**Joint reducer for a mid-size industrial robot**

**Who and why**
- A robot builder needs a precision cycloidal reducer for one joint of its arm. It must carry the arm without other bearings in the joint.
- 8,000 units a year.

**Performance**
- Ratio 129, endless rotation both ways
- 784 N m rated at 15 rpm; 3,920 N m momentary
- Tilting moment 2,150 N m, momentary 4,300 N m; thrust 6.5 kN
- Lost motion: 1 arc minute at most
- Life: 6,000 hours at rated torque and speed
- The motor gives 8.5 N m continuously

**Size and mass**
- Up to 210 mm across and 90 mm high
- Up to 10.5 kg

**What it fits**
- Fixed link: 160 H7 bores on both sides; sixteen M8 bolts on a 175 mm circle, one more midway between two of them, and an 8 mm dowel midway between two others, 90° away
- Moving link: 30 mm pilot boss, 4 mm tall. In each of three groups, 120° apart: four M10 on a 108 mm circle at ±9° and ±27°; at 0°, one M10 on a 56 mm circle and one 10 mm dowel on an 82 mm circle
- Motor pinion on the main axis: 15 teeth, module 1.25, 20°, shift +0.3, 22 mm over the tips. Its nose runs on into the unit.
- Cables pass outside the joint.

**Sealing**
- Grease must stay in on the output side, in any attitude.
- The customer closes the input side, with an O-ring of 2.62 mm cord in the 160 mm bore, and fills the grease.

**Cost and making**
- Works cost under €650
- The maker is a precision machining and grinding shop. It has no profile grinder, so every special ground form is bought outside.
- Holes can't be reamed once the steel is hard.

The designer's answer:

**Where the ratio comes from**

The pinion is given, so the first stage is a set of spur gears round it, each on a crank. The cranks make lobed discs orbit inside a ring of pins. With the case held, the ratio is 1 + (gear teeth / 15) × pins, so teeth times pins must come to 1,920. Thirty pins ask for 64 teeth, which puts the cranks at 49.4 mm radius. A 42 mm bearing there reaches 70.4 mm, into the main bearings. Sixty pins ask for 32 teeth and a radius of 29.4 mm, and the same bearing then cuts into the pinion's nose. Forty pins and 48 teeth put the cranks at 39.375 mm, which works.

A single stage with a central eccentric would need about 130 pins. On a 140 mm circle they stand 3.4 mm apart and the throw shrinks to 0.4 mm. It also has no place for the pinion.

I take three cranks. Forty-eight gear teeth and 15 pinion teeth both divide by three, so all three gears mesh in the same phase and the cranks can be identical.

**What the cranks must carry**

With one disc, the pins push it sideways and the main bearings must answer. Two discs thrown opposite ways cancel that, and each carries 392 N m at the rated torque. Each roller set then sees two forces: 392 / (3 × 0.0394) = 3.3 kN of output torque, and a third of the pins' push, which acts at 39 lobes × 1.3 mm of throw = 50.7 mm, so 392 / 0.0507 / 3 = 2.6 kN. That makes 5.9 kN rated and 29.5 kN at the momentary torque, against a static rating of 34 kN. With two cranks it would be 44 kN, which fails.

The throw is 1.3 mm. At 1.0 mm the pins' push grows and the momentary load rises to about 33 kN. More throw would need wider windows in discs whose thinnest web, between crank bore and window, is already 4.4 mm.

Each crank turns in two tapered roller bearings 32004 X, 20 × 42 × 15 mm. The next size, 47 mm outside, would have to stand between the 15 mm radius of the centre hole and the main raceway's foot at 62.5 mm. That leaves no wall.

**Carrying the arm**

Two rows of 35 balls, 10 mm on a 135 mm circle, stand 35 mm apart. With a 40° contact angle and the rows back to back, the lines of contact meet the axis 35 + 135 × tan 40° = 148 mm apart. Face to face they would be only 78 mm apart and the tilting load would nearly double.

Between the cup seats and the inner raceway there are only 2.1 mm of steel, so separate inner rings can't fit. I have the inner raceways ground straight into the carrier and its hold flange, which also saves two rings. A 133 mm rib carries each raceway on to 77°. I estimate that the contact climbs to 74° at 4,300 N m.

The rows are preloaded by 0.08 mm, about 22 kN by estimate. Pressing in the outer rings gives 0.06 mm of it. The inner raceways are ground to give the rest, so no spacer is needed.

**Carrier and case**

Three posts on the carrier pass through windows in the discs and meet the hold flange. Six M10 screws at 75 N m give about 37.5 kN each. Less the preload and the crank bearings' thrust of 3 × 7 kN, friction at 0.15 holds 182 × 0.15 × 0.048 = 1.31 kN m. About half the torque crosses this joint, 1.96 kN m at the momentary peak. Three 10 mm dowels take the rest, 6.2 kN each.

The lower bearing cups sit in blind bores, on shims that set the preload. Through bores would need three caps and their seals on the output face, which the blind bores save. Retaining rings hold the upper cups.

The case is 189 mm across only at the bolt flange. At full diameter over its whole height it would gain 2.7 kg and break the mass limit. Elsewhere it is a 160 mm spigot with 6 mm of wall round the ring seats. The gears clear one another, so all three lie in one plane, 7 mm wide and 2 mm above the hold flange, which keeps the height down.

**Materials, and grinding bought outside**

Case, carrier and hold flange are forged in 42CrMo4 and tempered. At 8,000 a year forging dies pay, and the posts come with the blank. Carrier and hold flange are bolted together for drilling the dowel holes, hardened by induction at the raceways and seal land, then ground as a pair. The dowel holes are ground too, since they can't be reamed after hardening.

The discs are 100Cr6, forged, milled, hardened and ground. Their lobes, the case's pin grooves and the main bearings' raceways go to an outside profile grinder. To keep the cost down I want only one form of disc. The lobes stand a quarter pitch off the crank bores, so a disc turned over differs by the half pitch that the opposite throw asks for.

The pins are 100Cr6 wire, headed and ground, in five grades 0.002 mm apart that set the mesh. The outer bearing rings are turned from 100Cr6 tube. Cranks and gears are 16MnCr5, carburised for hard surfaces over a tough core. The ball cages are moulded in PA6-GF30. The washers that guide the roller cages and the shims are stamped from spring steel.

Balls, tapered bearings, roller sets, retaining rings, screws, dowels and the nitrile lip seal are bought; the roller sets are made to order. There are no cables or hoses inside, as the pinion takes the centre.

**Putting it together**

1. Stand the carrier posts up; lay in the gauged shims and press in the lower cups.
2. Lay on the first ball row, then the case with its lower ring.
3. Build discs, cranks, roller sets, washers and cones into one set and lower it over the posts.
4. Slide in the forty pins, which the upper ring then shuts in.
5. Add the second ball row, hold flange, dowels and screws, then the upper cups and their retaining rings.
6. Fit the gears. Each spline has one low tooth, so a gear goes on in one position only.
7. Turn the unit over and press in the seal.

The seal and gears come off without opening the main bearings. The lower cups in their blind bores are hard to pull. That stays open: a puller has 0.7 mm of edge behind them, and must be shown to hold there or be given a wider recess.

**Check against the brief**

- Ratio: met, 1 + 48/15 × 40 = 129, with endless rotation.
- Rated torque: carried, with 5.9 kN on a roller set against 34 static, but see life.
- Momentary torque: not shown. With rigid parts a roller set has 29.5 kN against 34. With discs and cranks that yield, I estimate 34 kN, which leaves no reserve, and 450 MPa in the disc webs. Before a load test, larger roller sets on cranks farther out must give a reserve, or a closer sum must show one, notches in the webs included. The robot's emergency stop must stay below this torque.
- Link joint: fifteen M10 hold 37.5 × 0.15 × 0.732 = 4.1 kN m by friction if the customer tightens them to 75 N m, only 5% above 3.92 on an assumed friction, and tilting moment and thrust unload them. So it isn't shown: screws and dowels have to be worked out together before release.
- Tilting moments and thrust: not shown, as the raceways reach only 3° past the estimated contact. Ball loads, contact stress and life, preload included, have to be worked out, then tested.
- Lost motion: 0.6 arc minute calculated, with 0.14 from the gears; to be tested.
- Life: missed. Each crank bearing reaches about 18,000 hours, but twelve together give 18,000 / 12^0.9 = 1,900 hours, and about 1,550 when the parts yield. Larger bearings don't fit. The full 6,000 hours take (6,000 / 1,550)^0.3 = 1.5 times the bearing rating, so I ask the buyer: may the joint outgrow its 160 mm bores, its bolt circle and probably the 210 mm, so that the cranks can stand farther out with larger bearings, at more mass and cost, or will about 784 / 1.5 = 520 N m do as the rated torque? Either way a life test must follow, as the 1,550 hours are an estimate.
- Motor torque: 784 / 129 / 0.8 = 7.6 N m of the motor's 8.5 if efficiency is 80%; to be tested.
- Size: met, 189 mm across (limit 210) and 78 mm high over the crank ends (limit 90).
- Mass: met, 9.3 kg (limit 10.5).
- Interfaces: met, with 160 h7 spigots, all holes on the brief's circles and angles, and a 5 mm recess for the 4 mm boss. The O-ring groove squeezes the cord by 0.6 mm.
- Output sealing: a lip seal on a hardened, ground land; to be tested in all attitudes.
- Cost: not costed; parts, outside grinding and assembly must be priced against the €650 before release. The single disc form, blind cup bores, raceways without inner rings and moulded cages serve it.

One more weak spot: the hold flange has 2.25 mm of steel above the cups' retaining rings, where the standard asks for 3.8. At 7 kN it shears at 22 MPa, but bending at the groove's notch has still to be worked out. If that fails, the flange must grow by 1.55 mm and the gears, only 2 mm above it, rise as much.

Neither way to the full life is in the model that follows yet: it still has the 42 mm crank bearings, at 784 N m. I won't release it until the buyer has chosen.

design.py (build123d, millimetres) builds the pieces and their assembly, and ends with product, the parts list, where each made piece names the folder of its shop programs. Its other words: bodies: what moves as one, the first standing still; joins: how the copies of a body hold; joints: a tree, each at 0 in the pose drawn; flexible: thin and springy; loops: pins that close a linkage; couples: gears, screws, belts and cables; order: each copy with the way it comes from, and how far; show: about six seconds of the product at work; stands: false if it is held, hung or bolted down; mounted: what a wall, door or bench holds; part_of: the larger machine; carries: the load of its use; yearly: how many are made in a year; spec: the ratings, loads, sizes and flows of such a product.

FILE: design.py
"""Two-stage cycloidal joint reducer: 784 N m, ratio 129, three cranks, two discs, its own main bearings."""

import math

from build123d import *


# Heights count from the output face; the unit stands on it.
EDGE = 0.5  # broken edges and lead-ins
FINE_EDGE = 0.3
MID_Z = 34  # the plane between the two discs

# First stage: the host motor's pinion turns three spur gears
MODULE = 1.25
PRESSURE_ANGLE = 20
GEAR_TEETH = 48
PINION_TEETH = 15  # shift +0.3; it comes with the motor
GEAR_SHIFT = -0.3
GEAR_BACKLASH = 0.05  # 0.14' at the output
GEAR_D = MODULE * (GEAR_TEETH + 2 + 2 * GEAR_SHIFT)
GEAR_WIDTH = 7
GEAR_Z = 67
CRANKS = 3
CRANK_R = MODULE * (GEAR_TEETH + PINION_TEETH) / 2

# Involute spline between crank and gear. Its master tooth is lower, and one groove of the gear shallower, so a gear goes on only in time
SPLINE_D = 14
SPLINE_TEETH = 10
SPLINE_SHIFT = 0.8  # stub teeth on a thick core; gears and cranks are paired after hardening to push on without play
SPLINE_BORE, SPLINE_HUB_D = 12, 14.3  # the gear's bore and the root of its grooves
MASTER_DROP = 0.5  # of the master tooth's tip and its groove's root
MASTER_ANGLE = -3 * 360 / SPLINE_TEETH  # from the lower eccentric
TIMING_D, TIMING_DEPTH = 1.5, 0.3  # a dimple on top of gear and crank marks the master tooth
GEAR_TIMING_R, CRANK_TIMING_R = 16.5, 4.5

# Second stage: 1 + 48 / 15 x 40 = 129 with the case held
PINS = 40
PIN_D = 6
PIN_CIRCLE = 140
PIN_ZONE = 22  # between the case's two shoulders
PIN_PLAY = 0.004  # comes off the pin; two grades over and two under, in steps of 0.002, set the mesh
END_PLAY = 0.1  # of pins and discs
PIN_LENGTH = PIN_ZONE - END_PLAY
THROW = 1.3
LOBES = PINS - 1
LOBE_PHASE = 90 / LOBES  # a quarter pitch off the crank bores: turned over, one disc is the other
# Lobes and pin grooves are ground last; the flanks then leave 0.4' of backlash, and the whole unit 0.6'
LOBE_CIRCLE_RELIEF, LOBE_PIN_RELIEF = 0.06, -0.041  # 0.02 free for grease at tip and root, 0.001 on the flanks
DISC_WIDTH = PIN_ZONE / 2 - END_PLAY
DISC_BORE = 42  # raceway of the eccentric's rollers
DISC_EYE = 26  # orbits round the pinion's nose
FACE_MARK_R, FACE_MARK_ANGLE, FACE_MARK_DEPTH = 57, 30, 0.5  # on the face that looks away from the other disc
WINDOW_ROOM = THROW + 0.5  # round the posts

# Case
CASE_Z0, CASE_Z1 = 0.5, 63
FLANGE_Z0, FLANGE_Z1 = 25.5, 44.5
FLANGE_D = 189
SPIGOT_D = 160 - 0.02  # h7, both sides
SPIGOT_LEAD = 1
FLANGE_EDGE = 1
SPIGOT_UNDERCUT = 0.3, 2.5, 1.1, 0.8  # DIN 509 E at both roots: depth, width, ramp, radius
ORING_Z0, ORING_Z1, ORING_ROOT = 56, 59.5, 156  # groove for the installer's O-ring of 2.62 cord
MOUNT_HOLES, MOUNT_CIRCLE, MOUNT_D = 16, 175, 9  # M8 clearance, ISO 273
SPARE_ANGLE = -180 / MOUNT_HOLES  # one more hole between two bolts
LOCATOR_ANGLE, LOCATOR_D = SPARE_ANGLE - 90, 8  # H7, for the host's dowel
RING_D = 148  # seats of the main bearing rings
SEAL_D, SEAL_WIDTH, SEAL_Z = 150, 10, CASE_Z0  # pressed in flush
SEAL_LEAD, SEAL_RAMP = 0.7, 2  # depth and length of the bore's lead-in
SHOULDER_Z0, SHOULDER_Z1 = MID_Z - PIN_ZONE / 2, MID_Z + PIN_ZONE / 2

# Main bearings: back to back, inner raceways ground into carrier and hold flange
BALLS, BALL_D, BALL_CIRCLE = 35, 10, 135
BALL_SPAN = 35  # from row to row
PRELOAD, RING_CLOSURE = 0.08, 0.06  # endwise over both rows, for 22 kN, and the share of it that pressing in the rings gives
RACE_NIP = (PRELOAD - RING_CLOSURE) / 2  # of each inner raceway toward the discs; ground to suit the gauged case and rings
CONTACT_ANGLE, RACE_R = 40, 5.2
RACE_OFFSET = RACE_R - BALL_D / 2  # of a raceway's centre from the ball's, along the line of contact
RIB_D, RIB_LAND, RIB_SLOPE = 133, 1.2, 1  # carries the inner raceways on to 77 degrees; at the momentary moment the balls bear up to 74
RING_HEIGHT, RING_BORE, RING_PRESS = 10, 135, 0.06
CAGE_WIDTH, CAGE_HEIGHT, CAGE_RIM, CAGE_BAND = 8, 12, 2.5, 7  # the last: the height of the band along the axis
POCKET_D = 10.3  # a sphere, whose mouths in the band are narrower than the ball
MOUTH_D, MOUTH_WIDTH = 10.2, 9.2  # the outer mouth is opened at both rims, so that only the lips of the two bars spring past the ball
POCKET_LEAN = 5  # of the steps in each pocket, where the mould's halves shut on each other

# Carrier and hold flange: a matched pair, bolted together while dowel holes, cup seats and raceways are finished
CARRIER_D = 130  # the hold flange's rim, and the seal's hardened land
LIP_LEAD, LIP_RAMP = 2.75, 4.8  # the land's lead-in to DIN 3760: 5.5 on the diameter at 30 degrees
POST_HEIGHT = 23
PLATE_Z, POST_Z = MID_Z - POST_HEIGHT / 2, MID_Z + POST_HEIGHT / 2
POST_APEX, POST_R, POST_HALF_ANGLE, POST_CORNER = 15, 57, 30, 6  # radii of the flanks' meeting point and of the back
POST_FILLET = 1
POST_ANGLE = 180 / CRANKS  # midway between the cranks
HOLD_HEIGHT = 19.5
CENTRE_D = 30  # way for the pinion's nose and the grease
WELL_Z = 14  # floor of the carrier's grease well
PILOT_D, PILOT_DEPTH = 30, 5  # H7, centres the next link
SCREW_D, SCREW_PITCH, SCREW_LENGTH = 10, 1.5, 25  # ISO 4762, class 12.9, at 75 N m with thread locker
TAP_DRILL = SCREW_D - SCREW_PITCH
SCREW_R, SCREW_SPREAD = 48, 10
SCREW_HOLE, HEAD_BORE, HEAD_DEPTH, HEAD_FILLET = 11, 17.5, 10.5, 0.5
SCREW_THREAD, SCREW_DRILL = 19, 22  # depths in the posts
OUTPUT_ROWS = ((54, (-27, -9, 9, 27)), (28, (0,)))  # M10 for the next link: radius, angles off each post
OUTPUT_THREAD, OUTPUT_DRILL = 13, 16
OUTPUT_DOWEL_R, OUTPUT_DOWEL_DEPTH = 41, 12  # H7 under each post: the next link's dowels keep its zero in an emergency stop
DOWEL_D, DOWEL_LENGTH, DOWEL_R, DOWEL_SUNK = 10, 30, 35, 3  # ISO 8735, m6
DOWEL_SEAT, DOWEL_DEPTH = DOWEL_D - 0.02, 16  # a press fit in flange and post, ground through both in one stroke, as no reamer follows hardening here
REAMING = 0.2  # what a reamer takes, on the diameter
MARK_D, MARK_DEPTH, MARK_R, MARK_ANGLE = 3, 2, 57, 31  # the hold flange's match mark
POST_MARK_R = 53.5  # its mate, on top of the nearest post
DRILL_POINT = 140

# Crankshaft; its heights count from the plane between the discs
ECCENTRIC_D = 30
WAIST_D, WAIST_WIDTH = 26, 1  # run-out between the eccentrics
WASHER_D, WASHER_BORE, WASHER_T = 37, 20.4, 1
TAPER_BORE, TAPER_D, TAPER_T, CUP_WIDTH = 20, 42, 15, 12  # bearing 32004 X, ISO 355
CUP_SEAT = TAPER_D - 0.02  # N6: all six cups are pressed in
JOURNAL_D = TAPER_BORE + 0.016  # n5
JOURNAL_UNDERCUT = 0.2, 2, 0.8, 0.4  # DIN 509 E at both shoulders: depth, width, ramp, radius
CONE_Z = PIN_ZONE / 2 + WASHER_T
JOURNAL_END = CONE_Z + TAPER_T  # level with the cone's small end and the cup's back
CUP_RELIEF_D, CUP_RELIEF_DEPTH = 34, 1  # under the lower cups
NECK_D, NECK_FILLET = 11.3, 1  # just under the spline's root; the shaper's cutter runs out in it
SPLINE_Z, CRANK_TOP = 31, 44
CENTRE_HOLE_D, CENTRE_ANGLE = 3.5, 60
CLIP_GROOVE_D, CLIP_GROOVE_WIDTH, CLIP_T = 13.4, 1.1, 1  # DIN 471, 14 x 1
CLIP_GROOVES = (GEAR_Z - MID_Z - CLIP_GROOVE_WIDTH, GEAR_Z - MID_Z + GEAR_WIDTH)
SHIM_D, SHIM_T = TAPER_D - 0.4, 0.8  # under each lower cup; ground in steps of 0.02, and chosen by gauge to preload the crank's bearings
SHIM_Z = MID_Z - JOURNAL_END - SHIM_T
CUP_GROOVE_D, CUP_GROOVE_WIDTH, CUP_CLIP_T = 44.5, 1.85, 1.75  # DIN 472, 42 x 1.75
CUP_GROOVE_Z = JOURNAL_END + CUP_CLIP_T - CUP_GROOVE_WIDTH  # the ring bears on the upper wall, whose 2.25 of edge, short of the standard's 3.8, takes 7 kN at 22 MPa
ROLLERS, ROLLER_LENGTH, ROLLER_CAGE_WIDTH = 17, 9.6, 10.7

CASE_TURN = -84.6
CARRIER_TURN = -75
CRANK_TURN = (PINS * CASE_TURN - LOBES * (CARRIER_TURN + LOBE_PHASE)) % 360  # where the lobes then put the eccentrics
GEAR_TURN = CRANK_TURN + MASTER_ANGLE
CLIP_TURN = -119
CAGE_TURN = -93.5

UP = (Align.CENTER, Align.CENTER, Align.MIN)
DOWN = (Align.CENTER, Align.CENTER, Align.MAX)


def polar(r, angle):
    return r * math.cos(math.radians(angle)), r * math.sin(math.radians(angle))


def rims(part, *circles):
    """The part's round edges about its z axis, each given as (diameter, height)."""
    rounds = [e for e in part.edges().filter_by(GeomType.CIRCLE) if math.hypot(e.arc_center.X, e.arc_center.Y) < 1e-4]
    return [e for e in rounds if any(abs(2 * e.radius - d) < 1e-3 and abs(e.arc_center.Z - z) < 1e-3 for d, z in circles)]


def mouths(part, d, *heights):
    """The edges of all holes of one diameter at these heights."""
    return [e for e in part.edges().filter_by(GeomType.CIRCLE) if abs(2 * e.radius - d) < 1e-3 and any(abs(e.arc_center.Z - z) < 1e-3 for z in heights)]


def point_length(d, angle=DRILL_POINT):
    return d / 2 / math.tan(math.radians(angle / 2))


def blind_hole(d, depth, drill, drill_depth):
    """A tapped or reamed hole down from z = 0, with its lead-in, its pilot hole and the drill's point."""
    with BuildPart() as hole:
        with BuildSketch(Plane.XZ):
            Polygon((0, 0), (0, -drill_depth - point_length(drill)), (drill / 2, -drill_depth), (drill / 2, -depth), (d / 2, -depth), (d / 2, -EDGE), (d / 2 + EDGE, 0), align=None)
        revolve(axis=Axis.Z)
    return hole.part


def undercut(d, shoulder, way, depth, width, ramp, radius):
    """Section (r, z) of a grinding wheel's run-out on diameter d, at a shoulder; way: +1 above it, -1 below."""
    root = d / 2 - depth
    corners = (root, shoulder), (d / 2 + radius, shoulder), (d / 2 + radius, shoulder + way * width), (d / 2, shoulder + way * width), (root, shoulder + way * (width - ramp))
    with BuildSketch() as groove:
        Polygon(*corners[::way], align=None)
        fillet(groove.vertices().sort_by_distance((root, shoulder, 0))[0], radius)
    return groove.sketch


CRANK_ANGLES = [360 * k / CRANKS for k in range(CRANKS)]
CRANK_SPOTS = [polar(CRANK_R, a) for a in CRANK_ANGLES]
SCREW_SPOTS = [polar(SCREW_R, a + POST_ANGLE + side * SCREW_SPREAD) for a in CRANK_ANGLES for side in (-1, 1)]
DOWEL_SPOTS = [polar(DOWEL_R, a + POST_ANGLE) for a in CRANK_ANGLES]
OUTPUT_SPOTS = [polar(r, a + POST_ANGLE + off) for a in CRANK_ANGLES for r, offs in OUTPUT_ROWS for off in offs]
OUTPUT_DOWEL_SPOTS = [polar(OUTPUT_DOWEL_R, a + POST_ANGLE) for a in CRANK_ANGLES]
MOUNT_SPOTS = [polar(MOUNT_CIRCLE / 2, a) for a in (SPARE_ANGLE, *(360 * k / MOUNT_HOLES for k in range(MOUNT_HOLES)))]
PIN_SPOTS = [polar(PIN_CIRCLE / 2, 360 * k / PINS) for k in range(PINS)]


def inner_raceway(face, way):
    """Foot, middle and shoulder (r, z) of an inner raceway; face: the side toward the discs; way: +1 above them, -1 below."""
    dr, dz = polar(RACE_OFFSET, CONTACT_ANGLE)
    r, z = BALL_CIRCLE / 2 + dr, face + way * ((BALL_SPAN - POST_HEIGHT) / 2 - RACE_NIP - dz)
    touch = polar(RACE_R, CONTACT_ANGLE)
    return (r - RACE_R, z), (r - touch[0], z + way * touch[1]), (RIB_D / 2, z + way * math.sqrt(RACE_R**2 - (r - RIB_D / 2) ** 2))


def rib_back(shoulder, way):
    """Corners (r, z) of the rib behind a raceway's shoulder: the end of its land, and its foot."""
    return (RIB_D / 2, shoulder[1] + way * RIB_LAND), (CARRIER_D / 2, shoulder[1] + way * (RIB_LAND + RIB_SLOPE))


def outer_raceway():
    """Foot, middle and shoulder (r, z) of the ring's raceway, from the ring's back."""
    dr, dz = polar(RACE_OFFSET, CONTACT_ANGLE)
    r, z = BALL_CIRCLE / 2 - dr, (BALL_SPAN - PIN_ZONE) / 2 + dz
    touch = polar(RACE_R, CONTACT_ANGLE)
    return (r + RACE_R, z), (r + touch[0], z - touch[1]), (RING_BORE / 2, z - math.sqrt(RACE_R**2 - (RING_BORE / 2 - r) ** 2))


def lobe_point(angle, out=0.0):
    """The disc's outline at this angle from a root, or a point that far out from it: a shortened epicycloid less the pin."""
    t, r = math.radians(angle), PIN_CIRCLE / 2 - LOBE_CIRCLE_RELIEF
    whirl, whirls = complex(math.cos(t), math.sin(t)), complex(math.cos(PINS * t), math.sin(PINS * t))
    normal = r * whirl - THROW * PINS * whirls
    p = r * whirl - THROW * whirls - (PIN_D / 2 + LOBE_PIN_RELIEF - out) * normal / abs(normal)
    p *= complex(*polar(1, LOBE_PHASE))
    return p.real, p.imag


def tooth_half_angle(d, teeth, shift, thinning=0.0):
    """Half the angle that an involute tooth takes at diameter d."""
    pressure = math.radians(PRESSURE_ANGLE)
    pitch_d = MODULE * teeth
    here = math.acos(min(1, pitch_d * math.cos(pressure) / d))
    thickness = MODULE * (math.pi / 2 + 2 * shift * math.tan(pressure)) - thinning
    return math.degrees(thickness / pitch_d + math.tan(pressure) - pressure - math.tan(here) + here)


def hobbed_root(teeth, shift):
    return MODULE * (teeth - 2.5 + 2 * shift)


def toothed(teeth, root_d, tip_d, shift, thinning=0.0):
    """Involute teeth, the first on +x."""
    start_d = max(root_d, MODULE * teeth * math.cos(math.radians(PRESSURE_ANGLE)))
    flank = [(d / 2, tooth_half_angle(d, teeth, shift, thinning)) for d in (start_d, (3 * start_d + 2 * tip_d) / 5, tip_d)]
    pitch, foot = 360 / teeth, flank[0][1]
    with BuildSketch() as wheel:
        with BuildLine():
            for a in (k * pitch for k in range(teeth)):
                for side in (-1, 1):
                    ThreePointArc(*(polar(r, a + side * half) for r, half in flank))
                    if start_d > root_d:
                        Line(polar(root_d / 2, a + side * foot), polar(start_d / 2, a + side * foot))
                CenterArc((0, 0), tip_d / 2, a - flank[2][1], 2 * flank[2][1])
                CenterArc((0, 0), root_d / 2, a + foot, pitch - 2 * foot)
        make_face()
    return wheel.sketch


def post_outline(room=0.0):
    """A carrier post about +x: a wedge with a round back and round corners. With room: the disc's window round it."""
    with BuildSketch() as post:
        Circle(POST_R)
        with Locations((POST_APEX, 0)):
            Polygon((0, 0), polar(POST_R, -POST_HALF_ANGLE), polar(POST_R, POST_HALF_ANGLE), align=None, mode=Mode.INTERSECT)
        fillet(post.vertices(), POST_CORNER)
        if room:
            offset(amount=room)
    return post.sketch


def make_case():
    seal_seat = SEAL_Z + SEAL_WIDTH
    undercuts = [undercut(SPIGOT_D, z, way, *SPIGOT_UNDERCUT) for z, way in ((FLANGE_Z0, -1), (FLANGE_Z1, 1))]
    with BuildPart() as case:
        with BuildSketch(Plane.XZ):
            Polygon(
                (SEAL_D / 2 + SEAL_LEAD, CASE_Z0), (SPIGOT_D / 2, CASE_Z0), (SPIGOT_D / 2, FLANGE_Z0), (FLANGE_D / 2, FLANGE_Z0),
                (FLANGE_D / 2, FLANGE_Z1), (SPIGOT_D / 2, FLANGE_Z1), (SPIGOT_D / 2, CASE_Z1), (RING_D / 2, CASE_Z1),
                (RING_D / 2, SHOULDER_Z1), (PIN_CIRCLE / 2, SHOULDER_Z1), (PIN_CIRCLE / 2, SHOULDER_Z0), (RING_D / 2, SHOULDER_Z0),
                (RING_D / 2, seal_seat), (SEAL_D / 2, seal_seat), (SEAL_D / 2, CASE_Z0 + SEAL_RAMP), align=None)
            with Locations((ORING_ROOT / 2, ORING_Z0)):
                Rectangle(SPIGOT_D - ORING_ROOT, ORING_Z1 - ORING_Z0, align=Align.MIN, mode=Mode.SUBTRACT)
            add(undercuts, mode=Mode.SUBTRACT)
        revolve(axis=Axis.Z)
        chamfer(rims(case, (SPIGOT_D, CASE_Z1)), SPIGOT_LEAD)
        chamfer(rims(case, (FLANGE_D, FLANGE_Z0), (FLANGE_D, FLANGE_Z1)), FLANGE_EDGE)
        chamfer(rims(case, (SPIGOT_D, CASE_Z0), (RING_D, CASE_Z1)), EDGE)
        chamfer(rims(case, (RING_D, seal_seat), (SPIGOT_D, ORING_Z0), (SPIGOT_D, ORING_Z1)), FINE_EDGE)
        with BuildSketch(Plane.XY.offset(SHOULDER_Z0)):  # pin grooves
            with Locations(*PIN_SPOTS):
                Circle(PIN_D / 2)
        extrude(amount=PIN_ZONE, mode=Mode.SUBTRACT)
        with BuildSketch(Plane.XY.offset(FLANGE_Z0)):
            with Locations(*MOUNT_SPOTS):
                Circle(MOUNT_D / 2)
            with Locations(polar(MOUNT_CIRCLE / 2, LOCATOR_ANGLE)):
                Circle(LOCATOR_D / 2)
        extrude(amount=FLANGE_Z1 - FLANGE_Z0, mode=Mode.SUBTRACT)
        chamfer(mouths(case, MOUNT_D, FLANGE_Z0, FLANGE_Z1) + mouths(case, LOCATOR_D, FLANGE_Z0, FLANGE_Z1), FINE_EDGE)
    return case.part


def make_output_carrier():
    # Plate with raceway, seal land and tapped face, and three posts that pass through the discs
    foot, middle, shoulder = inner_raceway(PLATE_Z, -1)
    post = post_outline()
    screw_hole = blind_hole(SCREW_D, SCREW_THREAD, TAP_DRILL, SCREW_DRILL)
    output_hole = blind_hole(SCREW_D, OUTPUT_THREAD, TAP_DRILL, OUTPUT_DRILL)
    dowel_hole = blind_hole(DOWEL_SEAT, DOWEL_DEPTH, DOWEL_D - REAMING, DOWEL_DEPTH + 1)
    output_dowel_hole = blind_hole(DOWEL_D, OUTPUT_DOWEL_DEPTH, DOWEL_D - REAMING, OUTPUT_DOWEL_DEPTH + 1)
    with BuildPart() as carrier:
        with BuildSketch(Plane.XZ):
            with BuildLine():
                Polyline(foot, (foot[0], PLATE_Z), (CENTRE_D / 2, PLATE_Z), (CENTRE_D / 2, WELL_Z), (0, WELL_Z), (0, PILOT_DEPTH),
                         (PILOT_D / 2, PILOT_DEPTH), (PILOT_D / 2, 0), (CARRIER_D / 2 - LIP_LEAD, 0), (CARRIER_D / 2, LIP_RAMP),
                         *rib_back(shoulder, -1)[::-1], shoulder)
                ThreePointArc(shoulder, middle, foot)
            make_face()
        revolve(axis=Axis.Z)
        chamfer(rims(carrier, (PILOT_D, 0), (2 * foot[0], PLATE_Z)), EDGE)
        with BuildSketch(Plane.XY.offset(PLATE_Z)):
            with PolarLocations(0, CRANKS, POST_ANGLE):
                add(post)
        extrude(amount=POST_HEIGHT)
        plate = carrier.faces().filter_by_position(Axis.Z, PLATE_Z - 0.01, PLATE_Z + 0.01).filter_by(Plane.XY)[0]
        fillet([e for wire in plate.inner_wires() if len(wire.edges()) > 1 for e in wire.edges()], POST_FILLET)
        with Locations(*((x, y, PLATE_Z) for x, y in CRANK_SPOTS)):
            CounterBoreHole(CUP_RELIEF_D / 2, CUP_SEAT / 2, PLATE_Z - SHIM_Z, PLATE_Z - SHIM_Z + CUP_RELIEF_DEPTH)
        chamfer(mouths(carrier, CUP_SEAT, PLATE_Z), EDGE)
        with Locations(*((x, y, POST_Z) for x, y in SCREW_SPOTS)):
            add(screw_hole, mode=Mode.SUBTRACT)
        with Locations(*((x, y, POST_Z) for x, y in DOWEL_SPOTS)):
            add(dowel_hole, mode=Mode.SUBTRACT)
        with Locations(*OUTPUT_SPOTS):
            add(output_hole, rotation=(180, 0, 0), mode=Mode.SUBTRACT)
        with Locations(*OUTPUT_DOWEL_SPOTS):
            add(output_dowel_hole, rotation=(180, 0, 0), mode=Mode.SUBTRACT)
        with Locations((*polar(POST_MARK_R, POST_ANGLE), POST_Z)):
            Cylinder(MARK_D / 2, MARK_DEPTH, align=DOWN, mode=Mode.SUBTRACT)
    return carrier.part


def make_hold_flange():
    """Stands on the posts at z = 0."""
    foot, middle, shoulder = inner_raceway(0, 1)
    with BuildPart() as counterbore:
        Cylinder(HEAD_BORE / 2, HEAD_DEPTH, align=DOWN)
        fillet(rims(counterbore, (HEAD_BORE, -HEAD_DEPTH)), HEAD_FILLET)
        Cone(HEAD_BORE / 2, HEAD_BORE / 2 + EDGE, EDGE, align=DOWN)
    with BuildPart() as flange:
        with BuildSketch(Plane.XZ):
            with BuildLine():
                Polyline(shoulder, *rib_back(shoulder, 1), (CARRIER_D / 2, HOLD_HEIGHT), (CENTRE_D / 2, HOLD_HEIGHT), (CENTRE_D / 2, 0), (foot[0], 0), foot)
                ThreePointArc(foot, middle, shoulder)
            make_face()
        revolve(axis=Axis.Z)
        chamfer(rims(flange, (CARRIER_D, HOLD_HEIGHT), (2 * foot[0], 0), (CENTRE_D, HOLD_HEIGHT), (CENTRE_D, 0)), EDGE)
        with Locations(*((x, y, HOLD_HEIGHT) for x, y in CRANK_SPOTS)):
            Hole(CUP_SEAT / 2)
        with Locations(*((x, y, MID_Z + CUP_GROOVE_Z - POST_Z) for x, y in CRANK_SPOTS)):
            Cylinder(CUP_GROOVE_D / 2, CUP_GROOVE_WIDTH, align=UP, mode=Mode.SUBTRACT)
        with Locations(*((x, y, HOLD_HEIGHT) for x, y in SCREW_SPOTS)):
            add(counterbore.part, mode=Mode.SUBTRACT)
            Hole(SCREW_HOLE / 2)
        with Locations(*((x, y, HOLD_HEIGHT) for x, y in DOWEL_SPOTS)):
            Hole(DOWEL_SEAT / 2)
        chamfer(mouths(flange, CUP_SEAT, HOLD_HEIGHT) + mouths(flange, DOWEL_SEAT, HOLD_HEIGHT), EDGE)
        with Locations((*polar(MARK_R, MARK_ANGLE), HOLD_HEIGHT)):
            Cylinder(MARK_D / 2, MARK_DEPTH, align=DOWN, mode=Mode.SUBTRACT)
    return flange.part


def make_cycloid_disc():
    # Lobed plate with three raceways and three windows about its middle plane, z = 0
    window = post_outline(WINDOW_ROOM)
    pitch = 360 / LOBES
    spread = [math.sinh(k / 8) / math.sinh(2) / 2 for k in range(-16, 17)]  # from tip to tip, closer together in the root
    with BuildPart() as disc:
        with BuildSketch():
            with BuildLine():
                for a in (k * pitch for k in range(LOBES)):
                    Spline(*(lobe_point(a + pitch * s) for s in spread))
            make_face()
            Circle(DISC_EYE / 2, mode=Mode.SUBTRACT)
            with Locations(*CRANK_SPOTS):
                Circle(DISC_BORE / 2, mode=Mode.SUBTRACT)
            with PolarLocations(0, CRANKS, POST_ANGLE):
                add(window, mode=Mode.SUBTRACT)
        extrude(amount=DISC_WIDTH / 2, both=True)
        chamfer(mouths(disc, DISC_BORE, -DISC_WIDTH / 2, DISC_WIDTH / 2), FINE_EDGE)
        with Locations((*polar(FACE_MARK_R, FACE_MARK_ANGLE), -DISC_WIDTH / 2)):
            Cylinder(MARK_D / 2, FACE_MARK_DEPTH, align=UP, mode=Mode.SUBTRACT)
    return disc.part


def make_crankshaft():
    """The lower eccentric and a spline tooth point to +x."""
    shoulder = PIN_ZONE / 2
    spline = toothed(SPLINE_TEETH, hobbed_root(SPLINE_TEETH, SPLINE_SHIFT), SPLINE_HUB_D, SPLINE_SHIFT)
    undercuts = [undercut(JOURNAL_D, way * shoulder, way, *JOURNAL_UNDERCUT) for way in (-1, 1)]
    centre_depth = point_length(CENTRE_HOLE_D, CENTRE_ANGLE)
    with BuildPart() as gaps:
        with BuildSketch(Plane.XY.offset(CRANK_TOP)):
            Circle(SPLINE_D)
            add(spline, mode=Mode.SUBTRACT)
            with PolarLocations(SPLINE_D / 2, 1, MASTER_ANGLE):
                Rectangle(2 * MASTER_DROP, SPLINE_D / 2)
        extrude(amount=SPLINE_Z - NECK_FILLET - CRANK_TOP)
    with BuildPart() as crank:
        with BuildSketch(Plane.XZ):
            Polygon(
                (0, centre_depth - JOURNAL_END), (CENTRE_HOLE_D / 2, -JOURNAL_END), (JOURNAL_D / 2, -JOURNAL_END),
                (JOURNAL_D / 2, JOURNAL_END), (SPLINE_D / 2, JOURNAL_END),
                (SPLINE_D / 2, CRANK_TOP), (CENTRE_HOLE_D / 2, CRANK_TOP), (0, CRANK_TOP - centre_depth), align=None)
            add(undercuts, mode=Mode.SUBTRACT)
            with Locations((NECK_D / 2, JOURNAL_END)):
                RectangleRounded(SPLINE_D, SPLINE_Z - JOURNAL_END, NECK_FILLET, align=Align.MIN, mode=Mode.SUBTRACT)
            with Locations(*((CLIP_GROOVE_D / 2, z) for z in CLIP_GROOVES)):
                Rectangle(SPLINE_D, CLIP_GROOVE_WIDTH, align=Align.MIN, mode=Mode.SUBTRACT)
        revolve(axis=Axis.Z)
        chamfer(rims(crank, (JOURNAL_D, -JOURNAL_END), (JOURNAL_D, JOURNAL_END), (SPLINE_D, CRANK_TOP)), EDGE)
        Cylinder(WAIST_D / 2, WAIST_WIDTH)
        with Locations((THROW, 0, -shoulder), (-THROW, 0, WAIST_WIDTH / 2)):
            Cylinder(ECCENTRIC_D / 2, shoulder - WAIST_WIDTH / 2, align=UP)
        chamfer(mouths(crank, ECCENTRIC_D, -shoulder, shoulder), FINE_EDGE)
        add(gaps.part, mode=Mode.SUBTRACT)
        with Locations((*polar(CRANK_TIMING_R, MASTER_ANGLE), CRANK_TOP)):
            Cylinder(TIMING_D / 2, TIMING_DEPTH, align=DOWN, mode=Mode.SUBTRACT)
    return crank.part


def make_spur_gear():
    """A tooth, the master tooth's groove and the timing dimple lie on +x."""
    teeth = toothed(GEAR_TEETH, hobbed_root(GEAR_TEETH, GEAR_SHIFT), GEAR_D, GEAR_SHIFT, GEAR_BACKLASH)
    spline = toothed(SPLINE_TEETH, SPLINE_BORE, SPLINE_HUB_D, SPLINE_SHIFT)
    with BuildPart() as gear:
        with BuildSketch():
            add(teeth)
            add(spline, mode=Mode.SUBTRACT)
            with Locations((SPLINE_HUB_D / 2, 0)):
                Rectangle(2 * MASTER_DROP, SPLINE_D / 2)
        extrude(amount=GEAR_WIDTH)
        with Locations((GEAR_TIMING_R, 0, GEAR_WIDTH)):
            Cylinder(TIMING_D / 2, TIMING_DEPTH, align=DOWN, mode=Mode.SUBTRACT)
    return gear.part


def make_ring_pin():
    # One tooth of the case's ring
    with BuildPart() as pin:
        Cylinder((PIN_D - PIN_PLAY) / 2, PIN_LENGTH, align=UP)
        chamfer(pin.edges().filter_by(GeomType.CIRCLE), FINE_EDGE)
    return pin.part


def make_bearing_ring():
    """Outer ring of a main bearing; its back, z = 0, also keeps pins and discs in."""
    foot, middle, shoulder = outer_raceway()
    outside = RING_D + RING_PRESS
    with BuildPart() as ring:
        with BuildSketch(Plane.XZ):
            with BuildLine():
                Polyline(shoulder, (RING_BORE / 2, 0), (outside / 2, 0), (outside / 2, RING_HEIGHT), (foot[0], RING_HEIGHT), foot)
                ThreePointArc(foot, middle, shoulder)
            make_face()
        revolve(axis=Axis.Z)
        chamfer(rims(ring, (outside, 0)), EDGE)
        chamfer(rims(ring, (outside, RING_HEIGHT), (2 * foot[0], RING_HEIGHT)), FINE_EDGE)
    return ring.part


CAGE_SLOPE = (CAGE_HEIGHT - CAGE_BAND) / (CAGE_WIDTH - 2 * CAGE_RIM)  # rise of the band for each mm outward
POCKET_WAY = Vector(-CAGE_SLOPE, 0, 1).normalized()  # square to the band


def cage_section():
    """Corners (r, z) of the cage's band, from the small rim's inner edge round by the underside."""
    r, w, h = BALL_CIRCLE / 2, CAGE_WIDTH / 2, CAGE_HEIGHT / 2
    knee = w * CAGE_SLOPE - CAGE_BAND / 2
    return [(r - w, -h), (r - w + CAGE_RIM, -h), (r + w, knee), (r + w, h), (r + w - CAGE_RIM, h), (r - w, -knee)]


def make_ball_cage():
    """A cone with snap pockets: spheres, each opened up inside and down outside so that a two-plate mould draws; z = 0 at the balls."""
    r = POCKET_D / 2
    with BuildPart() as inner_half:
        with BuildSketch(Plane.YZ):
            with BuildLine():
                Polyline((r, 0), (r, CAGE_HEIGHT), (0, CAGE_HEIGHT), (0, -r))
                RadiusArc((0, -r), (r, 0), -r)
            make_face()
        revolve(axis=Axis.Z)
        split(bisect_by=Plane.YZ.rotated((0, POCKET_LEAN, 0)), keep=Keep.BOTTOM)
    with BuildPart() as pocket:
        add(inner_half.part)
        add(inner_half.part, rotation=(0, 180, 0))
        with BuildSketch(Plane((0, 0, 0), x_dir=(0, 1, 0), z_dir=-POCKET_WAY)):
            Circle(MOUTH_D / 2)
            Rectangle(MOUTH_WIDTH, POCKET_D, mode=Mode.INTERSECT)
        extrude(amount=CAGE_BAND / 2)
    with BuildPart() as cage:
        with BuildSketch(Plane.XZ):
            Polygon(*cage_section(), align=None)
        revolve(axis=Axis.Z)
        with PolarLocations(BALL_CIRCLE / 2, BALLS):
            add(pocket.part, mode=Mode.SUBTRACT)
    return cage.part


def make_crank_washer():
    # Guides the eccentric's roller cage endwise
    with BuildPart() as washer:
        Cylinder(WASHER_D / 2, WASHER_T, align=UP)
        Hole(WASHER_BORE / 2)
    return washer.part


def make_cup_shim():
    # Lies under a lower cup
    with BuildPart() as shim:
        Cylinder(SHIM_D / 2, SHIM_T, align=UP)
        Hole(CUP_RELIEF_D / 2)
    return shim.part



TAPER_ROLLERS, TAPER_ANGLE, CUP_SMALL_D = 16, 14, 32.6


def cup_radius(z):
    return CUP_SMALL_D / 2 + (TAPER_T - z) * math.tan(math.radians(TAPER_ANGLE))


def make_taper_cone():
    # Cone of a 32004 X with its rollers and cage, back at z = 0
    big, small, length, start, lean = 2.7, 2.35, 10, 3, TAPER_ANGLE - 2
    roller = Plane((cup_radius(start + 0.4) - big, 0, start), z_dir=(-math.sin(math.radians(lean)), 0, math.cos(math.radians(lean))))
    with BuildPart() as cone:
        with BuildSketch(Plane.XZ):
            Polygon((TAPER_BORE / 2, 0), (15.4, 0), (15.4, 2.4), (14, 2.4), (12.3, 12.6), (13, 12.9), (13, TAPER_T), (TAPER_BORE / 2, TAPER_T), align=None)
            Polygon((17.5, 1.5), (18.2, 1.5), (15.5, 14), (14.8, 14), align=None)
        revolve(axis=Axis.Z)
        with PolarLocations(0, TAPER_ROLLERS):
            with Locations(roller):
                Cone(big, small, length, align=UP)
    return cone.part


def make_taper_cup():
    front = TAPER_T - CUP_WIDTH
    with BuildPart() as cup:
        with BuildSketch(Plane.XZ):
            Polygon((cup_radius(front), front), (TAPER_D / 2, front), (TAPER_D / 2, TAPER_T), (CUP_SMALL_D / 2, TAPER_T), align=None)
        revolve(axis=Axis.Z)
        chamfer(rims(cup, (TAPER_D, TAPER_T)), EDGE)
    return cup.part


def make_roller_set():
    # Rollers in a cage, without rings, made to order by a bearing maker and graded to run without play; middle plane at z = 0
    circle, roller = (DISC_BORE + ECCENTRIC_D) / 4, (DISC_BORE - ECCENTRIC_D) / 2
    cage_outside, cage_bore = 40, 35
    with BuildPart() as rollers:
        Cylinder(cage_outside / 2, ROLLER_CAGE_WIDTH)
        Hole(cage_bore / 2)
        with PolarLocations(circle, ROLLERS):
            Cylinder(roller / 2, ROLLER_LENGTH)
    return rollers.part


def make_gear_clip():
    """DIN 471, 14 x 1, open toward +x."""
    back, lug, eye, spread = 2.1, 3.5, 1.7, 19
    r = CLIP_GROOVE_D / 2
    eyes = [polar(r + lug / 2, side * spread) for side in (-1, 1)]
    with BuildPart() as clip:
        with BuildSketch():
            with Locations((-0.4, 0)):
                Circle(r + back - 0.4)
            Polygon((0, 0), polar(3 * r, -spread), polar(3 * r, spread), align=None, mode=Mode.SUBTRACT)
            with Locations(*eyes):
                Circle(lug / 2 + 0.1)
                Circle(eye / 2, mode=Mode.SUBTRACT)
            Circle(r, mode=Mode.SUBTRACT)
        extrude(amount=CLIP_T)
    return clip.part


def make_cup_clip():
    # DIN 472, 42 x 1.75, open toward +x
    back, lug, eye, spread = 4.1, 5.9, 2.5, 20
    r = CUP_GROOVE_D / 2
    eyes = [polar(r - lug / 2 - 0.6, side * spread) for side in (-1, 1)]
    with BuildPart() as clip:
        with BuildSketch():
            Circle(r)
            with Locations((0.6, 0)):
                Circle(r - back + 0.6, mode=Mode.SUBTRACT)
            Polygon((0, 0), polar(2 * r, -spread), polar(2 * r, spread), align=None, mode=Mode.SUBTRACT)
            with Locations(*eyes):
                Circle(lug / 2 - 0.4)
                Circle(eye / 2, mode=Mode.SUBTRACT)
        extrude(amount=CUP_CLIP_T)
    return clip.part


def make_lip_seal():
    # Rotary shaft seal, DIN 3760 form A, drawn free: closed side at z = 0, lip toward the grease
    skin_squeeze, lip_squeeze, wall = 0.2, 1, 2
    shaft, outside = CARRIER_D / 2, SEAL_D / 2 + skin_squeeze
    with BuildPart() as seal:
        with BuildSketch(Plane.XZ):
            Polygon(
                (shaft + 2.5, 0), (outside, 0), (outside, SEAL_WIDTH - 1), (outside - EDGE, SEAL_WIDTH), (outside - wall, SEAL_WIDTH), (outside - wall, wall),
                (shaft + 3, wall), (shaft + 2.2, 5), (shaft + 3, 8.5), (shaft + 0.8, 8.5), (shaft - lip_squeeze, 7), (shaft + 1, 3), (shaft + 1, 1.5), align=None)
        revolve(axis=Axis.Z)
    return seal.part


def make_carrier_screw():
    head_d, key, socket_depth = 16, 8, 5.5
    with BuildPart() as screw:
        Cylinder(head_d / 2, SCREW_D, align=UP)
        Cylinder(SCREW_D / 2, SCREW_LENGTH, align=DOWN)
        chamfer(rims(screw, (head_d, SCREW_D)), 0.9)
        chamfer(rims(screw, (SCREW_D, -SCREW_LENGTH)), 0.6)
        with BuildSketch(Plane.XY.offset(SCREW_D)):
            RegularPolygon(key / 2, 6, major_radius=False)
        extrude(amount=-socket_depth, mode=Mode.SUBTRACT)
    return screw.part


def make_dowel():
    """ISO 8735, tapped at the top for a puller."""
    puller, depth = 6, 10
    with BuildPart() as dowel:
        Cylinder(DOWEL_D / 2, DOWEL_LENGTH, align=UP)
        chamfer(dowel.edges().filter_by(GeomType.CIRCLE), 1)
        with Locations((0, 0, DOWEL_LENGTH)):
            Hole(puller / 2, depth)
    return dowel.part


def make_ball():
    with BuildPart() as ball:
        Sphere(BALL_D / 2)
    return ball.part


def place(x=0.0, y=0.0, z=0.0, turn=0.0, over=False):
    """Turned over about its own x if need be, then turned about z, then moved."""
    return Location((x, y, z), (0, 0, turn)) * Location((0, 0, 0), (180 * over, 0, 0))


def on_carrier(x, y):
    p = (place(turn=CARRIER_TURN) * Location((x, y, 0))).position
    return p.X, p.Y


SIDES = (-1, 1)  # below and above the plane between the discs
CRANK_AXES = [on_carrier(*spot) for spot in CRANK_SPOTS]
BALL_ANGLES = [CAGE_TURN + 360 * k / BALLS for k in range(BALLS)]


def thrown(x, y, side):
    """The centre of the eccentric on that side, for an axis at x, y."""
    dx, dy = polar(-side * THROW, CRANK_TURN)
    return x + dx, y + dy, MID_Z + side * PIN_ZONE / 4


if __name__ == "__main__":
    disc, crank, gear, pin = make_cycloid_disc(), make_crankshaft(), make_spur_gear(), make_ring_pin()
    ring, cage, ball, washer = make_bearing_ring(), make_ball_cage(), make_ball(), make_crank_washer()
    cone, cup, rollers, shim = make_taper_cone(), make_taper_cup(), make_roller_set(), make_cup_shim()
    gear_clip, cup_clip, screw, dowel = make_gear_clip(), make_cup_clip(), make_carrier_screw(), make_dowel()
    hold_top = POST_Z + HOLD_HEIGHT
    assembly = Compound(children=[
        place(turn=CASE_TURN) * make_case(),  # Case-1
        place(turn=CARRIER_TURN) * make_output_carrier(),  # Output carrier-1
        place(z=POST_Z, turn=CARRIER_TURN) * make_hold_flange(),  # Hold flange-1
        *[place(*thrown(0, 0, s), CARRIER_TURN, s > 0) * disc for s in SIDES],  # Cycloid disc
        *[place(x, y, MID_Z, CRANK_TURN) * crank for x, y in CRANK_AXES],  # Crankshaft
        *[place(x, y, GEAR_Z, GEAR_TURN) * gear for x, y in CRANK_AXES],  # Spur gear
        *[place(turn=CASE_TURN) * place(x, y, MID_Z - PIN_LENGTH / 2) * pin for x, y in PIN_SPOTS],  # Ring pin
        *[place(z=MID_Z + s * PIN_ZONE / 2, over=s < 0) * ring for s in SIDES],  # Bearing ring
        *[place(z=MID_Z + s * BALL_SPAN / 2, turn=CAGE_TURN, over=s < 0) * cage for s in SIDES],  # Ball cage
        *[place(*polar(BALL_CIRCLE / 2, a), MID_Z + s * BALL_SPAN / 2) * ball for s in SIDES for a in BALL_ANGLES],  # Ball
        *[place(*thrown(x, y, s), CRANK_TURN) * rollers for s in SIDES for x, y in CRANK_AXES],  # Roller set
        *[place(x, y, MID_Z + s * PIN_ZONE / 2, over=s < 0) * washer for s in SIDES for x, y in CRANK_AXES],  # Crank washer
        *[place(x, y, MID_Z + s * CONE_Z, over=s < 0) * cone for s in SIDES for x, y in CRANK_AXES],  # Taper cone
        *[place(x, y, MID_Z + s * CONE_Z, over=s < 0) * cup for s in SIDES for x, y in CRANK_AXES],  # Taper cup
        *[place(x, y, SHIM_Z) * shim for x, y in CRANK_AXES],  # Cup shim
        *[place(x, y, MID_Z + JOURNAL_END, CARRIER_TURN + a) * cup_clip for (x, y), a in zip(CRANK_AXES, CRANK_ANGLES)],  # Cup retaining ring
        *[place(x, y, z, CLIP_TURN) * gear_clip for z in (GEAR_Z - CLIP_T, GEAR_Z + GEAR_WIDTH) for x, y in CRANK_AXES],  # Gear retaining ring
        *[place(*on_carrier(*spot), hold_top - HEAD_DEPTH) * screw for spot in SCREW_SPOTS],  # Carrier screw
        *[place(*on_carrier(*spot), hold_top - DOWEL_SUNK - DOWEL_LENGTH) * dowel for spot in DOWEL_SPOTS],  # Dowel
        place(z=SEAL_Z) * make_lip_seal(),  # Lip seal-1
    ])


def copies(name, *numbers):
    return [f"{name}-{n}" for n in numbers]


def tapped(spots, z, depth):
    return [{"male": False, "d": SCREW_D, "pitch": SCREW_PITCH, "from": [x, y, z], "to": [x, y, z + depth]} for x, y in spots]


def crank_parts(k):
    both = (k, k + CRANKS)
    return [f"Crankshaft-{k}", f"Spur gear-{k}", *copies("Roller set", *both), *copies("Crank washer", *both), *copies("Taper cone", *both), *copies("Gear retaining ring", *both)]


def ball_group(row):
    """The balls snap into their pockets from outside, and the row is handled as one."""
    side = SIDES[row - 1]
    return {"group": f"ball row {row}", "steps": [
        {"put": [f"Ball cage-{row}"]},
        *({"put": [f"Ball-{(row - 1) * BALLS + k}"], "from": [*polar(-POCKET_WAY.X, a), -side * POCKET_WAY.Z], "travel": 12} for k, a in enumerate(BALL_ANGLES, 1))]}


def from_above(names, travel):
    return {"put": names, "from": [0, 0, 1], "travel": travel}


THREE, SIX = range(1, CRANKS + 1), range(1, 2 * CRANKS + 1)
LOWER, UPPER = THREE, range(CRANKS + 1, 2 * CRANKS + 1)
Z = [0, 0, 1]
DEEPEST_PIN = round((CRANK_TURN - CASE_TURN) % 360 * PINS / 360) + 1  # lies in a root of the lower disc
RATED_TORQUE, MOMENTARY_TORQUE, TILTING_MOMENT, MOMENTARY_TILT = 784, 3920, 2150, 4300  # N m; motor, brake and encoder are the host's
RATED_THRUST, SIDE_LOAD, EFFICIENCY = 6500, 14000, 0.8  # N, N
# At the momentary torque a tapered bearing (C0 27 kN) takes 22 kN and a roller set (C0 34 kN) 30 kN; at the rated torque and 15 rpm each has an L10 of 18,000 h
TAPER = "tapered roller bearing 32004 X 20x42x15"

product = {
    "name": "Two-stage cycloidal joint reducer, 784 N m, ratio 129",
    "yearly": 8000,  # thirty a working day
    "part_of": "industrial robot joint",
    "pieces": {
        "Case": {"folder": "case", "material": "alloy steel 42CrMo4", "finish": "steel"},
        "Output carrier": {"folder": "output_carrier", "material": "alloy steel 42CrMo4", "finish": "steel",
                           "threads": tapped(SCREW_SPOTS, POST_Z, -SCREW_THREAD) + tapped(OUTPUT_SPOTS, 0, OUTPUT_THREAD)},
        "Hold flange": {"folder": "hold_flange", "material": "alloy steel 42CrMo4", "finish": "steel"},
        "Cycloid disc": {"folder": "cycloid_disc", "material": "bearing steel 100Cr6", "finish": "steel"},
        "Crankshaft": {"folder": "crankshaft", "material": "case-hardening steel 16MnCr5", "finish": "steel"},
        "Spur gear": {"folder": "spur_gear", "material": "case-hardening steel 16MnCr5", "finish": "steel"},
        "Ring pin": {"folder": "ring_pin", "material": "bearing steel 100Cr6", "finish": "steel"},
        "Bearing ring": {"folder": "bearing_ring", "material": "bearing steel 100Cr6", "finish": "steel"},
        "Ball cage": {"folder": "ball_cage", "material": "PA6-GF30", "finish": "#94643f plastic"},
        "Crank washer": {"folder": "crank_washer", "material": "spring steel", "finish": "steel"},
        "Cup shim": {"folder": "cup_shim", "material": "spring steel", "finish": "steel"},
        "Ball": {"bought": "BALL 10"},
        "Roller set": {"bought": "cylindrical roller bearing, roller and cage assembly 30x42x10.7", "material": "bearing steel 100Cr6", "finish": "steel", "grams": 42},
        "Taper cone": {"bought": TAPER, "material": "bearing steel 100Cr6", "finish": "steel", "grams": 63},
        "Taper cup": {"bought": TAPER, "material": "bearing steel 100Cr6", "finish": "steel", "grams": 35},
        "Cup retaining ring": {"bought": "circlip DIN 472 42x1.75", "material": "spring steel", "finish": "blackened steel", "grams": 5.4, "flexible": True},
        "Gear retaining ring": {"bought": "circlip DIN 471 14x1", "material": "spring steel", "finish": "blackened steel", "grams": 0.6, "flexible": True},
        "Carrier screw": {"bought": "ISO4762 M10x25", "finish": "blackened steel"},
        "Dowel": {"bought": "hardened dowel pin with internal thread ISO 8735 10x30", "material": "bearing steel 100Cr6", "finish": "steel", "grams": 16},
        "Lip seal": {"bought": "rotary shaft seal DIN 3760 A 130x150x10 NBR", "material": "rubber NBR", "finish": "black rubber", "grams": 70},
    },
    "bodies": {
        "case": ["Case-1"],  # with rings and seal; the pins, which turn in their grooves, and the ball rows, which orbit, stand with it
        "carrier": ["Output carrier-1", "Hold flange-1", *copies("Carrier screw", *SIX), *copies("Dowel", *THREE), *copies("Taper cup", *SIX),
                    *copies("Cup shim", *THREE), *copies("Cup retaining ring", *THREE)],
        **{f"crank {k}": crank_parts(k) for k in THREE},  # rollers and their cages, which lag behind the crank, turn with it
        "lower disc": ["Cycloid disc-1"],
        "upper disc": ["Cycloid disc-2"],
    },
    "joins": [
        *([name, "Case-1", "press"] for name in ("Bearing ring-1", "Bearing ring-2", "Lip seal-1")),
        *([f"Dowel-{k}", half, "press"] for k in THREE for half in ("Output carrier-1", "Hold flange-1")),
        *([f"Taper cup-{n}", half, "press"] for half, row in (("Output carrier-1", LOWER), ("Hold flange-1", UPPER)) for n in row),
        *([f"Taper cone-{n}", f"Crankshaft-{k}", "press"] for k in THREE for n in (k, k + CRANKS)),
        *([f"Ball-{n + 1}", f"Ball cage-{n // BALLS + 1}", "snap"] for n in range(2 * BALLS)),
        *([f"Cup retaining ring-{k}", "Hold flange-1", "snap"] for k in THREE),
        *([f"Gear retaining ring-{n}", f"Crankshaft-{k}", "snap"] for k in THREE for n in (k, k + CRANKS)),
    ],
    "joints": [
        {"name": "output", "type": "hinge", "on": "case", "moves": "carrier", "at": [0, 0, MID_Z], "axis": Z},
        *({"name": f"crank {k}", "type": "hinge", "on": "carrier", "moves": f"crank {k}", "at": [x, y, MID_Z], "axis": Z} for k, (x, y) in zip(THREE, CRANK_AXES)),
        *({"name": name, "type": "hinge", "on": "crank 1", "moves": name, "at": thrown(*CRANK_AXES[0], s), "axis": Z} for name, s in zip(("lower disc", "upper disc"), SIDES)),
    ],
    "loops": [{"between": [name, f"crank {k}"], "at": thrown(*CRANK_AXES[k - 1], s), "axis": Z} for name, s in zip(("lower disc", "upper disc"), SIDES) for k in (2, 3)],
    "couples": [{"follows": "output", "drive": "crank 1", "ratio": -1 / PINS, "between": ["Cycloid disc-1", f"Ring pin-{DEEPEST_PIN}"]}],
    "order": [
        {"put": ["Output carrier-1"]},
        from_above(copies("Cup shim", *THREE), 40),
        from_above(copies("Taper cup", *LOWER), 40),
        ball_group(1),
        from_above(["@ball row 1"], 40),
        {"group": "case", "steps": [{"put": ["Case-1"]}, {"put": ["Bearing ring-1"], "from": [0, 0, -1], "travel": 25}]},
        from_above(["@case"], 50),
        {"group": "discs", "steps": [  # the discs' marks outward, the cranks' dimples all one way; the cones go on last and hold the set together
            {"put": ["Cycloid disc-1"]},
            from_above(copies("Roller set", *LOWER), 15),
            from_above(copies("Crankshaft", *THREE), 30),
            from_above(copies("Roller set", *UPPER), 50),
            from_above(["Cycloid disc-2"], 50),
            *({"put": copies(name, *row), "from": [0, 0, s], "travel": 40} for name in ("Crank washer", "Taper cone") for s, row in zip(SIDES, (LOWER, UPPER)))]},
        from_above(["@discs"], 60),
        from_above(copies("Ring pin", *range(1, PINS + 1)), 45),
        from_above(["Bearing ring-2"], 35),
        ball_group(2),
        from_above(["@ball row 2"], 35),
        from_above(["Hold flange-1"], 35),  # its match mark beside the marked post
        from_above(copies("Dowel", *THREE), 35),
        from_above(copies("Carrier screw", *SIX), 40),
        from_above(copies("Taper cup", *UPPER), 35),
        from_above(copies("Cup retaining ring", *THREE), 25),
        from_above(copies("Gear retaining ring", *LOWER), 15),
        from_above(copies("Spur gear", *THREE), 15),
        from_above(copies("Gear retaining ring", *UPPER), 6),
        {"put": ["Lip seal-1"], "from": [0, 0, -1], "travel": 12},
    ],
    "show": [
        {"move": {"crank 1": -90 * PINS}, "seconds": 4.5, "steady": True},
        {"move": {"crank 1": -45 * PINS}, "seconds": 2.5, "steady": True},
    ],
    "stands": False,
    "mounted": ["Case-1"],
    "carries": [{"on": ["Output carrier-1"], "newtons": RATED_THRUST, "way": Z}],
    "spec": {
        "size": [FLANGE_D, FLANGE_D, MID_Z + CRANK_TOP],
        "grams": 9300,
        "mates": [["Case-1", f"PCD {MOUNT_CIRCLE}"], ["Output carrier-1", f"M{SCREW_D}"]],
        "loads": [
            *({"joint": "output", "newton_metres": torque} for torque in (RATED_TORQUE, MOMENTARY_TORQUE)),
            *({"on": "Output carrier-1", "newtons": SIDE_LOAD, "way": [1, 0, 0], "at": [0, 0, MID_Z - 1000 * moment / SIDE_LOAD]}  # on the next link
              for moment in (TILTING_MOMENT, MOMENTARY_TILT))],
        "work": [{"drive": "crank 1", "by": "motor", "out": "output", "travel": 360 / PINS, "newtons": 1000 * RATED_TORQUE, "rated": 1000 * RATED_TORQUE / PINS / EFFICIENCY}],
    },
}
